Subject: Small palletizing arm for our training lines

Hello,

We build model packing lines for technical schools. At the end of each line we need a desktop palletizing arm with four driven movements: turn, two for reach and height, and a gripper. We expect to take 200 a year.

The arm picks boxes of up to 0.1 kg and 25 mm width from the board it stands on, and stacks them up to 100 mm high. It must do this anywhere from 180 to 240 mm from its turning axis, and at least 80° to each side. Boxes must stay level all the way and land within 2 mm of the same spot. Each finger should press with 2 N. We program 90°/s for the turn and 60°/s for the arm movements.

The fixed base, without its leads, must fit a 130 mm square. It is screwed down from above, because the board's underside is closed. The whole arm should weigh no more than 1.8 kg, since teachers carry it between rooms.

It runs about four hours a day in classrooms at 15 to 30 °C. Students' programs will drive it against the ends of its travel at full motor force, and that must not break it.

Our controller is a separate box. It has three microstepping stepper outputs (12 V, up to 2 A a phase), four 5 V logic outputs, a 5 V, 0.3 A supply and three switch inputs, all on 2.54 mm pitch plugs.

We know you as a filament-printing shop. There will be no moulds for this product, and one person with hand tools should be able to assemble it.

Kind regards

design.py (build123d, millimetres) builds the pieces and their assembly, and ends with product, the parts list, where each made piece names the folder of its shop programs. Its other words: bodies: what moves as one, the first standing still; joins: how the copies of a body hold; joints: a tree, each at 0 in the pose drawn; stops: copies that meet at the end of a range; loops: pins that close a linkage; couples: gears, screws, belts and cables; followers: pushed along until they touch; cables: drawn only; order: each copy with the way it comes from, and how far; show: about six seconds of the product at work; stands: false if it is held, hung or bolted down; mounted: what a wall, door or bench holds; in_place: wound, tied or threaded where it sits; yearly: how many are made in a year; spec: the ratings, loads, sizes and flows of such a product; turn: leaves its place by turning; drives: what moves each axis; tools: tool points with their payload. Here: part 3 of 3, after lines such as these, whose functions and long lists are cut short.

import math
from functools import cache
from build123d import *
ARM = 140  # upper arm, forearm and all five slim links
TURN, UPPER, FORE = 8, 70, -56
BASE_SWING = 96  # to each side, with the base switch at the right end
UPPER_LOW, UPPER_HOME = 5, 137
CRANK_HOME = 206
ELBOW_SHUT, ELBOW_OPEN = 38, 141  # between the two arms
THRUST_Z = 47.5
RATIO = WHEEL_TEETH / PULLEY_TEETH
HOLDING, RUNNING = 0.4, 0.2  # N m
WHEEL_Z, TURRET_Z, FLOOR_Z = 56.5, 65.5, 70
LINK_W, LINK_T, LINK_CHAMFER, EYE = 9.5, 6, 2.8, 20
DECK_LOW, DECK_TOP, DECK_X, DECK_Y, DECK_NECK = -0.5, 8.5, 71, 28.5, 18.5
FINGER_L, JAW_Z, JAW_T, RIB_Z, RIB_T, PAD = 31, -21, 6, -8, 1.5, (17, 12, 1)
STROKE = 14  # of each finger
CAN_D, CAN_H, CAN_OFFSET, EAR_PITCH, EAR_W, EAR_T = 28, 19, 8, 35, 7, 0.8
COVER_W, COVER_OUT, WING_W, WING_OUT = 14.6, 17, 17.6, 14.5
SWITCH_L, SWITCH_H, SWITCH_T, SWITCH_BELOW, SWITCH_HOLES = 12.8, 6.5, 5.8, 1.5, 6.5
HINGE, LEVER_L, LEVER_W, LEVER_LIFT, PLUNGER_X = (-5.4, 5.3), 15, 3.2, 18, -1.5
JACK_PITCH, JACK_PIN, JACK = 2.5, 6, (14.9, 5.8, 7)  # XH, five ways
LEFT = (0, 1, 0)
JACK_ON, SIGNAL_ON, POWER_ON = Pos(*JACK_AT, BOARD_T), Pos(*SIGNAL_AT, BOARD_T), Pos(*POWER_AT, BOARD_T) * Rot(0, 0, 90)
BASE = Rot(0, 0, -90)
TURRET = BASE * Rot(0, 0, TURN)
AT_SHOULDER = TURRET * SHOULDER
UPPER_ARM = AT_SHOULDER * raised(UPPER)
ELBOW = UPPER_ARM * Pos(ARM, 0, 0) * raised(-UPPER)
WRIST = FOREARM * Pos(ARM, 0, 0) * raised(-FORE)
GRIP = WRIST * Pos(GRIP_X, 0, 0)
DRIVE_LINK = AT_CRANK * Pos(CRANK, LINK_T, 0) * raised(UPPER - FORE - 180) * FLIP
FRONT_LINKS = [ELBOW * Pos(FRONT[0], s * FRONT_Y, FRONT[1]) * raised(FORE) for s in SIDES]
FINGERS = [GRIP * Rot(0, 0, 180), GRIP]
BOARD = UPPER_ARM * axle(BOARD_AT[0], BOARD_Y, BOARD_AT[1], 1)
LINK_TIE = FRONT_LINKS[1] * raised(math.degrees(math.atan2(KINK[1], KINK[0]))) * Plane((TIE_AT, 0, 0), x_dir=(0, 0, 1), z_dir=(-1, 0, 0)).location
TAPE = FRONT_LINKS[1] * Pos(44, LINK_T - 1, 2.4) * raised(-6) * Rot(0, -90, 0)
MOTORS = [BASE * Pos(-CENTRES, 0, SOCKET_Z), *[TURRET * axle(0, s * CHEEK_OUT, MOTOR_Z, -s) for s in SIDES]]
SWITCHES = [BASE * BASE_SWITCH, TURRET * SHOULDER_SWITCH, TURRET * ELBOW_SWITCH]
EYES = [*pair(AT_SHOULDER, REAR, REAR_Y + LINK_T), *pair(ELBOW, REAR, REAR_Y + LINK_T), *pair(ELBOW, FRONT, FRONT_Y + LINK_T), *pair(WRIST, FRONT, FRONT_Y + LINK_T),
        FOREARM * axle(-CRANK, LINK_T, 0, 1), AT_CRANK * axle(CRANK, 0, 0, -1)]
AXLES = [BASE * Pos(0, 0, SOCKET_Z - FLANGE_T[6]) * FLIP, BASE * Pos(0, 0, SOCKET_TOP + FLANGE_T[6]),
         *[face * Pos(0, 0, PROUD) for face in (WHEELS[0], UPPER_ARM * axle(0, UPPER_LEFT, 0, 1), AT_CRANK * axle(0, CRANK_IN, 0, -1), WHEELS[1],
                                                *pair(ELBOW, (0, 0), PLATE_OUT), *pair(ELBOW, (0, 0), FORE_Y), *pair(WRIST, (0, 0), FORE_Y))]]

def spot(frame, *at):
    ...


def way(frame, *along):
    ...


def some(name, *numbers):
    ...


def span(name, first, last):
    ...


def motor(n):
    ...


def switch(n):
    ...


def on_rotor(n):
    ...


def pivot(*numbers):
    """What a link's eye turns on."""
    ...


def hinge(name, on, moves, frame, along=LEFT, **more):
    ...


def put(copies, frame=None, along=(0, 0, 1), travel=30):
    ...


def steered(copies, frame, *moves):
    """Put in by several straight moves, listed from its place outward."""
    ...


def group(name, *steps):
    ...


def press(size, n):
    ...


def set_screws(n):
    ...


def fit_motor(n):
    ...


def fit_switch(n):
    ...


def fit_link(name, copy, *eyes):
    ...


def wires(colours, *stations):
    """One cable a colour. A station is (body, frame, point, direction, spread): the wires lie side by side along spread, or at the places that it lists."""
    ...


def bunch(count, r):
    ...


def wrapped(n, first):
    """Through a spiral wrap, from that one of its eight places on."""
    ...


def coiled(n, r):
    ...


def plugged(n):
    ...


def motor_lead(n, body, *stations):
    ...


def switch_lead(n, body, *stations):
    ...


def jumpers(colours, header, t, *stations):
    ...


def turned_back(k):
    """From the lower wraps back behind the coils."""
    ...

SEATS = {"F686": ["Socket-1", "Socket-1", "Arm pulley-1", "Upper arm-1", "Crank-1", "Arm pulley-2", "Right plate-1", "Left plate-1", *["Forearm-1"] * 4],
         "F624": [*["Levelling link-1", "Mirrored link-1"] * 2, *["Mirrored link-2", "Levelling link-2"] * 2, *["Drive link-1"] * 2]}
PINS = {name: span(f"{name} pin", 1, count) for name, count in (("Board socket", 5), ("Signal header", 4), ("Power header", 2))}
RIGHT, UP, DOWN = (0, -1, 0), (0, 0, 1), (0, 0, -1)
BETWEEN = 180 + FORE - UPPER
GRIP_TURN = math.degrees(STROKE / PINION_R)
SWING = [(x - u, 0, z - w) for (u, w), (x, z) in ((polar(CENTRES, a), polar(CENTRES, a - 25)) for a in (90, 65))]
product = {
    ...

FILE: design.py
    "bodies": {
        "base": ["Foot ring-1", "Socket-1"],
        "turret": ["Turret-1", "Base pulley-1", "Thrust shaft washer-1", "Centre bolt-1", "M6 washer-1", *some("Disc spring", 1, 2), "Lock nut-1",
                   *span("F686 inner ring", 1, 6), *span("Floor screw", 1, 4),
                   *motor(2), *motor(3), *some("Motor plug", 2, 3), *span("Side motor screw", 1, 8), *some("Belt", 2, 3),
                   "Shoulder screw-1", "Shoulder nut-1", "Upper arm spacer-1", "Crank spacer-1", "Hub shim-1", *pivot(1, 2), *some("Pivot screw", 1, 2),
                   "Switch bracket-1", "Front bracket-1", *span("Bracket screw", 1, 8), *switch(2), *switch(3), *span("Switch screw", 3, 6)],
        "upper arm": ["Upper arm-1", "Arm pulley-1", *span("Pulley screw", 1, 4), *some("F686 outer ring", 3, 4), *span("F686 inner ring", 7, 10), "Forearm spacer-1",
                      "Elbow screw-1", "M6 washer-2", "Lock nut-2", "Driver board-1", *[copy for name, pins in PINS.items() for copy in (f"{name}-1", *pins)],
                      "Gripper plug-1", "Four-way plug-1", "Two-way plug-1", *some("Board tie", 1, 2)],
        "crank": ["Crank-1", "Arm pulley-2", *span("Pulley screw", 5, 8), *some("F686 outer ring", 5, 6), *pivot(10), "Crank screw-1"],
        "drive link": ["Drive link-1", *some("F624 outer ring", 9, 10)],
        "forearm": ["Forearm-1", *span("F686 outer ring", 9, 12), *pivot(9), "Long pivot screw-3"],
        "right plate": ["Right plate-1", "F686 outer ring-7", *pivot(3, 5), "Long pivot screw-1", "Pivot screw-3"],
        "left plate": ["Left plate-1", "F686 outer ring-8", *pivot(4, 6), "Long pivot screw-2", "Pivot screw-4"],
        "right rear link": ["Levelling link-1", *some("F624 outer ring", 1, 3)],
        "left rear link": ["Mirrored link-1", *some("F624 outer ring", 2, 4)],
        "right front link": ["Mirrored link-2", *some("F624 outer ring", 5, 7)],
        "left front link": ["Levelling link-2", *some("F624 outer ring", 6, 8), "Link tie-1", "Wire sleeve-1"],
        "wrist": ["Wrist bracket-1", "Wrist screw-1", "Wrist nut-1", *some("F686 inner ring", 11, 12), "Forearm spacer-2", *pivot(7, 8), *some("Pivot screw", 5, 6),
                  "Gripper plate-1", "Gripper motor-1", "Gripper motor cover-1", "Tool insert-3", "Middle tool screw-1",
                  *[copy for name in ("Tool insert", "Tool screw", "Ear insert", "Ear screw") for copy in some(name, 1, 2)]],
        "cage": ["Thrust balls-1"],
        "pinion": ["Pinion-1", "Gripper motor shaft-1"],
        "right finger": ["Finger-1", "Finger pad-1", "Stop screw-1"],
        "left finger": ["Finger-2", "Finger pad-2", "Stop screw-2"],
        **{f"{axis} rotor": on_rotor(n) for n, axis in enumerate(("base", "shoulder", "elbow"), 1)},
        **{f"{axis} switch": [f"Switch lever-{n}"] for n, axis in enumerate(("base", "shoulder", "elbow"), 1)},
    },

    "joins": [
        *[[f"{size} outer ring-{n}", holder, "press"] for size, holders in SEATS.items() for n, holder in enumerate(holders, 1)],
        *[[insert, holder, "press"] for name, count, holder in (("Foot", 6, "Foot ring-1"), ("Tool", 3, "Wrist bracket-1"), ("Ear", 2, "Gripper plate-1"))
          for insert in span(f"{name} insert", 1, count)],
        ["Hub shim-1", "F686 inner ring-5", "glue"],  # stuck on over a spare pin, so that it stays while the arms go in
        ["Pinion-1", "Gripper motor shaft-1", "press"],
        *[[f"Finger pad-{n}", f"Finger-{n}", "glue"] for n in (1, 2)],
        *[[pin, "Driver board-1", "solder"] for pins in PINS.values() for pin in pins],
        ["Gripper plug-1", "Board socket-1", "press"],
        *[[plug, pin, "press"] for plug, header in (("Four-way plug-1", "Signal header"), ("Two-way plug-1", "Power header")) for pin in PINS[header]],
        *[[f"Motor plug-{n}", f"Motor socket-{n}", "press"] for n in (1, 2, 3)],
        *[[f"Board tie-{n}", other, "tie"] for n in (1, 2) for other in ("Driver board-1", "Upper arm-1")],
        ["Link tie-1", "Levelling link-2", "tie"],
    ],
    "joints": [
        hinge("base", "base", "turret", BASE * Pos(0, 0, TURRET_Z), UP, range=[-BASE_SWING - TURN, BASE_SWING - TURN]),
        # Shoulder and elbow share their room: the controller also keeps the forearm between 105 degrees below level and 26 above, and the fingers
        # off the table. Each range stands by itself
        hinge("shoulder", "turret", "upper arm", AT_SHOULDER, range=[UPPER - UPPER_HOME, UPPER - UPPER_LOW], after={"elbow": CRANK_HOME - UPPER_HOME - BETWEEN}),
        hinge("elbow", "upper arm", "forearm", ELBOW, RIGHT, range=[ELBOW_SHUT - BETWEEN, ELBOW_OPEN - BETWEEN], after={"shoulder": 10}),
        hinge("gripper", "wrist", "pinion", GRIP, UP, range=[0, GRIP_TURN]),
        hinge("cage", "base", "cage", BASE * Pos(0, 0, THRUST_Z), UP),
        hinge("crank", "turret", "crank", AT_SHOULDER, RIGHT),
        hinge("drive link", "crank", "drive link", EYES[9], UP),
        hinge("wrist", "forearm", "wrist", WRIST),
        *[joint for k, side in enumerate(("right", "left")) for joint in (
            hinge(f"{side} plate", "upper arm", f"{side} plate", AXLES[6 + k], UP),
            hinge(f"{side} rear link", "turret", f"{side} rear link", EYES[k], UP),
            hinge(f"{side} front link", f"{side} plate", f"{side} front link", EYES[4 + k], UP),
            {"name": f"{side} finger", "type": "slide", "on": "wrist", "moves": f"{side} finger", "at": spot(GRIP), "axis": way(FINGERS[k], *LEFT), "range": [0, STROKE]})],
        *[joint for k, (axis, on) in enumerate((("base", "base"), ("shoulder", "turret"), ("elbow", "turret"))) for joint in (
            hinge(f"{axis} rotor", on, f"{axis} rotor", MOTORS[k], UP),
            hinge(f"{axis} switch", on, f"{axis} switch", SWITCHES[k] * Pos(*HINGE, SWITCH_T / 2), DOWN, range=[0, LEVER_LIFT - 2]))],
    ],
    "stops": [{"joint": f"{side} finger", "at": STROKE, "between": [f"Stop screw-{n}", "Gripper plate-1"]} for n, side in enumerate(("right", "left"), 1)],
    "loops": [{"between": bodies, "at": spot(EYES[k]), "axis": way(EYES[k])} for bodies, k in (
        (["drive link", "forearm"], 8), (["right rear link", "right plate"], 2), (["left rear link", "left plate"], 3), (["right front link", "wrist"], 6),
        (["left front link", "wrist"], 7))],
    "couples": [  # each belt: 90 teeth to 20
        {"follows": "base rotor", "drive": "base", "between": ["Motor pulley-1", "Base pulley-1"], "belt": "Belt-1"},
        {"follows": "shoulder rotor", "drive": "shoulder", "between": ["Motor pulley-2", "Arm pulley-1"], "belt": "Belt-2"},
        {"follows": "elbow rotor", "drive": "crank", "between": ["Motor pulley-3", "Arm pulley-2"], "belt": "Belt-3"},
        *[{"follows": f"{side} finger", "drive": "gripper", "ratio": STROKE / GRIP_TURN, "between": [f"Finger-{n}", "Pinion-1"]} for n,
          side in enumerate(("right", "left"), 1)],
    ],
    "followers": [{"joint": f"{axis} switch", "between": [f"Switch lever-{n}", cam], "toward": -1}
                  for n, (axis, cam) in enumerate((("base", "Turret-1"), ("shoulder", "Upper arm-1"), ("elbow", "Crank-1")), 1)],
    "drives": [  # no brakes and no encoders: the steps are counted from the home switches, and without current the arm sinks
        {"joint": "base", "by": ["Motor stator-1", "Motor rotor-1"], "rated": RUNNING * RATIO, "peak": HOLDING * RATIO, "speed": 90},
        {"joint": "shoulder", "by": ["Motor stator-2", "Motor rotor-2"], "rated": RUNNING * RATIO, "peak": HOLDING * RATIO, "speed": 60},
        {"joint": "elbow", "by": ["Motor stator-3", "Motor rotor-3"], "rated": RUNNING * RATIO, "peak": HOLDING * RATIO, "speed": 60, "with": "shoulder"},
        {"joint": "gripper", "by": ["Gripper motor-1", "Gripper motor shaft-1"], "rated": 0.03, "peak": 0.034, "speed": 90},
    ],
    # It works screwed to the bench by the foot ring's three fixing holes, with screws to suit the bench: loose, it stands only with the arm drawn in
    "stands": False,
    "mounted": ["Foot ring-1"],
    "tools": [{"on": "Gripper plate-1", "at": spot(GRIP, 0, 0, JAW_Z + 7), "payload_kg": 0.1}],
    # The controller is a box of its own, sold apart; the leads end in the plugs that go into it. Pulling its 12 V stops all drives.
    # 12 V, 5 A adapter: three A4988 drivers with heat sinks, each to its motor by a four-wire lead (drivers, plugs and wires bear 2 A).
    # The peak torque is that at the motors' 1.5 A a phase; for steady work the drivers are set to 1.1 A, which gives the rated torque and spares the prints.
    # 5 V, 0.3 A from the controller: green (0 V) and yellow (+5 V) jumpers to the driver board, whose ULN2003A switches the gripper motor's four coils by its five-wire lead.
    # Four outputs of the controller: white, grey, purple and blue jumpers to the board's IN1 to IN4.
    # Three inputs with pull-ups: the home switches of base, shoulder and elbow, each by three wires (common, open, closed).
    "cables": [
        *wires(("blue", "pink", "yellow", "orange", "red"),
               ("wrist", GRIP, (-CAN_OFFSET - COVER_OUT, 0, DECK_TOP + 6), (-1, 0, 0.5), (0, 1.3, 0)),
               ("wrist", WRIST, (25.5, 9, 25), (0, 0.7, 1), (0, 1.3, -0.5)),
               ("left front link", FRONT_LINKS[1], (106, 7, 11.5), (-1, 0.3, -0.1), (0, 0.6, 1.1)),
               ("left front link", FRONT_LINKS[1], (72, 10, 6), (-1, -0.1, -0.15), (0, 0, 1.2)),
               ("left front link", TAPE, (0, 0, -5), UP, bunch(5, 1)),
               ("left front link", TAPE, (0, 0, 5), UP, bunch(5, 1)),
               ("left front link", LINK_TIE, (-7, LINK_T / 2, 0), UP, bunch(5, 1)),
               ("left front link", LINK_TIE, (-9.5, LINK_T + 4, 9), (-0.3, 1, 0.8), bunch(5, 1)),  # out past the link's eye, with slack for the elbow
               ("upper arm", UPPER_ARM, (141, 38, 0), (-1, 0.1, 0.4), (0, 0, 1.2)),
               ("upper arm", UPPER_ARM, (100, 35, 3), (-1, -0.2, -0.1), (0, 0.8, 0.9)),
               ("upper arm", BOARD * JACK_ON, (0, 0, JACK[2] + 2.8), DOWN, (-JACK_PITCH, 0, 0))),
        *motor_lead(1, "base", ("base", BASE, (-78, 0, 28), (0, 0, 1), (0, 1.2, 0)), ("base", BASE, (-74, -20, 48), (0.1, -1, 0), (0, 0, -1.2)), *wrapped(1, 0),
                    *coiled(2, 12)),
        *motor_lead(2, "turret", ("turret", TURRET, (-50, -38, 84), (-0.4, 1, -0.3), (0, 0, -1.2)), ("base", BASE, (-68, -24, 62), (-0.3, -0.4, -1), (-1.2, 0, 0)),
                    *wrapped(0, 0), *coiled(0, 9)),
        *motor_lead(3, "turret", ("turret", TURRET, (-58, 40, 86), (-0.6, -1, -0.3), (0, 0, 1.2)), ("base", BASE, (-78, -12, 62), (0, -1, -0.5), (0, 0, 1.2)),
                    *wrapped(0, 4), *coiled(1, 11)),
        *jumpers(("blue", "purple", "grey", "white"), SIGNAL_ON, -1.2, *wrapped(4, 0), *turned_back(0)),
        *jumpers(("yellow", "green"), POWER_ON, 2.4, *wrapped(4, 4), *turned_back(1)),
        *switch_lead(1, "base", ("base", BASE, (-68, -16, 54), (-1, -0.1, -0.5), (0, 0, 1.2)), *wrapped(2, 0), ("base", BASE, (-104, -80, 2), (-1, 0, 0), (0, 1.2, 0)),
                     ("base", BASE, (-114, -75, 18), (0.2, 0.2, 1), (0, 1.2, 0)), plugged(7)),
        *switch_lead(2, "turret", ("turret", TURRET, (-56, -2, 96), (-0.4, -0.1, -1), (0, 1.2, 0)), ("base", BASE, (-64, -36, 52), (0.4, -1, -0.8), (1.2, 0, 0)),
                     *wrapped(3, 0), *turned_back(2)),
        *switch_lead(3, "turret", ("turret", TURRET, (-48, 14, 78), (-1, -0.2, -0.1), (0, 1.2, 0)), ("base", BASE, (-68, -34, 50), (0.4, -1, -0.8), (1.2, 0, 0)),
                     *wrapped(3, 4), *turned_back(3)),
    ],
    "order": [
        put("Foot ring-1"), put(span("Foot insert", 1, 6), BASE, UP, 8), put(span("Leg", 1, 3), BASE), put(span("Foot screw", 1, 6), BASE),
        group("socket", put("Socket-1"), press("F686", 1), press("F686", 2), put([*motor(1), "Motor rotor-1"], BASE, DOWN),
              put(some("Base motor screw", 3, 4), BASE), *fit_switch(1)),
        put(["@socket"], BASE, UP, 50), put(span("Leg screw", 1, 6), BASE), put(span("Leg nut", 1, 6), BASE, DOWN, 8),
        put(["Thrust housing washer-1", "Thrust balls-1", "Thrust shaft washer-1"], BASE), put("Base pulley-1", BASE), put("Centre bolt-1", BASE, UP, 50),
        *[put(copy, BASE, DOWN, 17) for copy in ("M6 washer-1", *some("Disc spring", 1, 2), "Lock nut-1")],
        # Every motor first hangs at the inner end of its slots on two guide screws, those that its large pulley will cover. Each endless belt is laid loose round
        # the small pulley, and slides sideways onto the large one, which has no flanges; at the base, belt and small pulley go down together
        group("base belt", put("Motor pulley-1"), {"put": ["Belt-1"], "in_place": "wound"}), put(["@base belt"], BASE), *set_screws(1),
        # The motor is drawn back until its belt is taut, at the tightest place of the swing, and the two rear screws lock it
        put(some("Base motor screw", 1, 2), BASE),
        group("turret", put("Turret-1"), put("Shoulder nut-1", TURRET, LEFT, 10), put("Pivot screw-1", TURRET, LEFT, 20), put("Pivot screw-2", TURRET, RIGHT, 20)),
        put(["@turret"], BASE), put(span("Floor screw", 1, 4), BASE),
        # A straight 2 mm driver reaches the right motor's upper screws through the left cheek's slots, and with a ball end the left motor's, 10 degrees askew past the right cheek
        fit_motor(2), put(["@motor 2"], TURRET, RIGHT), put(some("Side motor screw", 1, 3), TURRET, LEFT, 10),
        fit_motor(3), put(["@motor 3"], TURRET, LEFT), put(some("Side motor screw", 6, 8), TURRET, RIGHT, 10),
        group("crank", put("Arm pulley-2"), put("Crank spacer-1", TURRET, RIGHT, 10), group("crank hub", put("Crank-1"), press("F686", 5)), put(["@crank hub"], TURRET, RIGHT),
              put(span("Pulley screw", 5, 8), TURRET, LEFT), press("F686", 6), put("Hub shim-1", TURRET, RIGHT, 10)),
        {"put": ["Belt-3"], "in_place": "wound"}, steered(["@crank"], TURRET, (0, -7, 0), (0, 0, 80)),
        group("upper arm", put("Upper arm-1"), press("F686", 4), put("Arm pulley-1", TURRET, RIGHT), put(span("Pulley screw", 1, 4), TURRET, RIGHT),
              put("Upper arm spacer-1", TURRET, RIGHT), press("F686", 3)),
        steered(["@upper arm"], TURRET, *SWING, (0, 7, 0), (60, 0, 60)), {"put": ["Belt-2"], "in_place": "wound"}, put("Shoulder screw-1", TURRET, LEFT, 70),
        # Each side motor is pressed down until its belt is taut, and the two lower screws lock it; the ball-end driver passes the opposite cheek 11 degrees askew
        put(some("Side motor screw", 2, 4), TURRET, LEFT, 10), put(some("Side motor screw", 5, 7), TURRET, RIGHT, 10),
        put("Front bracket-1", TURRET, (1, 0, 0)), put(span("Bracket screw", 5, 8), TURRET, (1, 0, 0)),
        group("forearm", put("Forearm-1"), press("F686", 10), press("F686", 12), put(some("Forearm spacer", 1, 2), TURRET, RIGHT, 15), press("F686", 9), press("F686", 11)),
        put(["@forearm"], UPPER_ARM, (1, 0, 0), 50),
        group("right plate", put("Right plate-1"), press("F686", 7), put(["Long pivot screw-1", "Pivot screw-3"], TURRET, LEFT)), put(["@right plate"], TURRET, RIGHT),
        group("left plate", put("Left plate-1"), press("F686", 8), put(["Long pivot screw-2", "Pivot screw-4"], TURRET, RIGHT)), put(["@left plate"], TURRET, LEFT),
        put("M6 washer-2", TURRET, LEFT), put("Elbow screw-1", TURRET, LEFT, 60), put("Lock nut-2", TURRET, RIGHT),
        # The drive link comes from behind, a little askew, and is straightened onto the lands of crank and tail
        group("drive link", put("Drive link-1"), press("F624", 9), press("F624", 10)),
        {**put(["@drive link"], DRIVE_LINK, DOWN), "turn": {"at": spot(DRIVE_LINK, ARM / 2, LINK_T / 2, 0), "axis": way(DRIVE_LINK, *DOWN), "angle": 1.2}},
        put("Crank screw-1", TURRET, RIGHT), put("M4 washer-10", TURRET, LEFT), put("Pivot nut-10", TURRET, LEFT),
        put("Long pivot screw-3", TURRET, RIGHT), put("M4 washer-9", TURRET, LEFT), put("Pivot nut-9", TURRET, LEFT),
        group("wrist", put("Wrist bracket-1"), put(span("Tool insert", 1, 3), WRIST, UP, 8),
              put("Pivot screw-5", TURRET, LEFT, 21), put("Pivot screw-6", TURRET, RIGHT, 21)),
        put(["@wrist"], WRIST, (1, 0, -0.5)), put("Wrist nut-1", TURRET, RIGHT), put("Wrist screw-1", TURRET, LEFT, 50),
        # A straight socket turns each link's nut from outside, while a ball-end driver, at most 19 degrees askew past the opposite eye, holds its pin
        *fit_link("right rear link", "Levelling link-1", 1, 3), *fit_link("left rear link", "Mirrored link-1", 2, 4),
        *fit_link("right front link", "Mirrored link-2", 5, 7), *fit_link("left front link", "Levelling link-2", 6, 8),
        *[group(f"finger {n}", put(f"Finger-{n}"), put(f"Finger pad-{n}", FINGERS[n - 1], RIGHT)) for n in (1, 2)],
        # The racks are fed in from both sides while the motor turns the pinion; the stop screws then keep the fingers in
        group("gripper", put("Gripper plate-1"), put(some("Ear insert", 1, 2), GRIP, UP, 8), put(["Gripper motor-1", "Gripper motor cover-1", "Gripper motor shaft-1"], GRIP),
              put(some("Ear screw", 1, 2), GRIP), put("Pinion-1", GRIP, DOWN, 10), put(["@finger 1"], GRIP, RIGHT, 65), put(["@finger 2"], GRIP, LEFT, 65),
              put(some("Stop screw", 1, 2), GRIP, DOWN)),
        put(["@gripper"], GRIP, (1, 0, 0)), put([*some("Tool screw", 1, 2), "Middle tool screw-1"], GRIP),
        group("bracket", put("Switch bracket-1"), *fit_switch(2), *fit_switch(3)),
        put(["@bracket"], TURRET, (-1, 0, 0)), put(span("Bracket screw", 1, 4), TURRET, (-1, 0, 0)),
        group("board", put("Driver board-1"), *[put([f"{name}-1", *pins], BOARD, UP, 10) for name, pins in PINS.items()]),
        put(["@board"], BOARD), {"put": some("Board tie", 1, 2), "in_place": "tied"}, put(["Gripper plug-1", "Four-way plug-1", "Two-way plug-1"], BOARD, UP, 12),
        *[put(f"Motor plug-{n}", MOTORS[n - 1], (-1, 0, 0), 10) for n in (1, 2, 3)],
        put([*span("Four-way plug", 2, 5), "Two-way plug-2", *span("Three-way plug", 1, 3)], BASE),
        {"put": ["Wire sleeve-1"], "in_place": "threaded"}, {"put": ["Link tie-1"], "in_place": "tied"},
        *[{"put": [wrap], "in_place": "wound"} for wrap in span("Spiral wrap", 1, 5)],
    ],
    "show": [
        {"move": {"base": -45, "gripper": 90}, "seconds": 1},
        {"move": {"shoulder": 48, "elbow": 22, "gripper": GRIP_TURN}, "seconds": 1},
        {"move": {"gripper": 110}, "seconds": 0.7},
        {"move": {"shoulder": -10, "elbow": 30}, "seconds": 1.1},
        {"move": {"base": 45}, "seconds": 1},
        {"move": {"shoulder": 52, "elbow": 55}, "seconds": 1.1},
        {"move": {"gripper": GRIP_TURN}, "seconds": 0.7},
        {"move": {"base": 0, "shoulder": 0, "elbow": 0, "gripper": 0}, "seconds": 1.9},
    ],
    "spec": {
        "grams": 1400,
        "volts": 12,
        "mates": [["Socket-1", "NEMA 17"], ["Turret-1", "NEMA 17"]],
        "work": [{"drive": "gripper", "by": "motor", "out": "left finger", "travel": STROKE, "newtons": 2, "rated": 34}],
    },
}
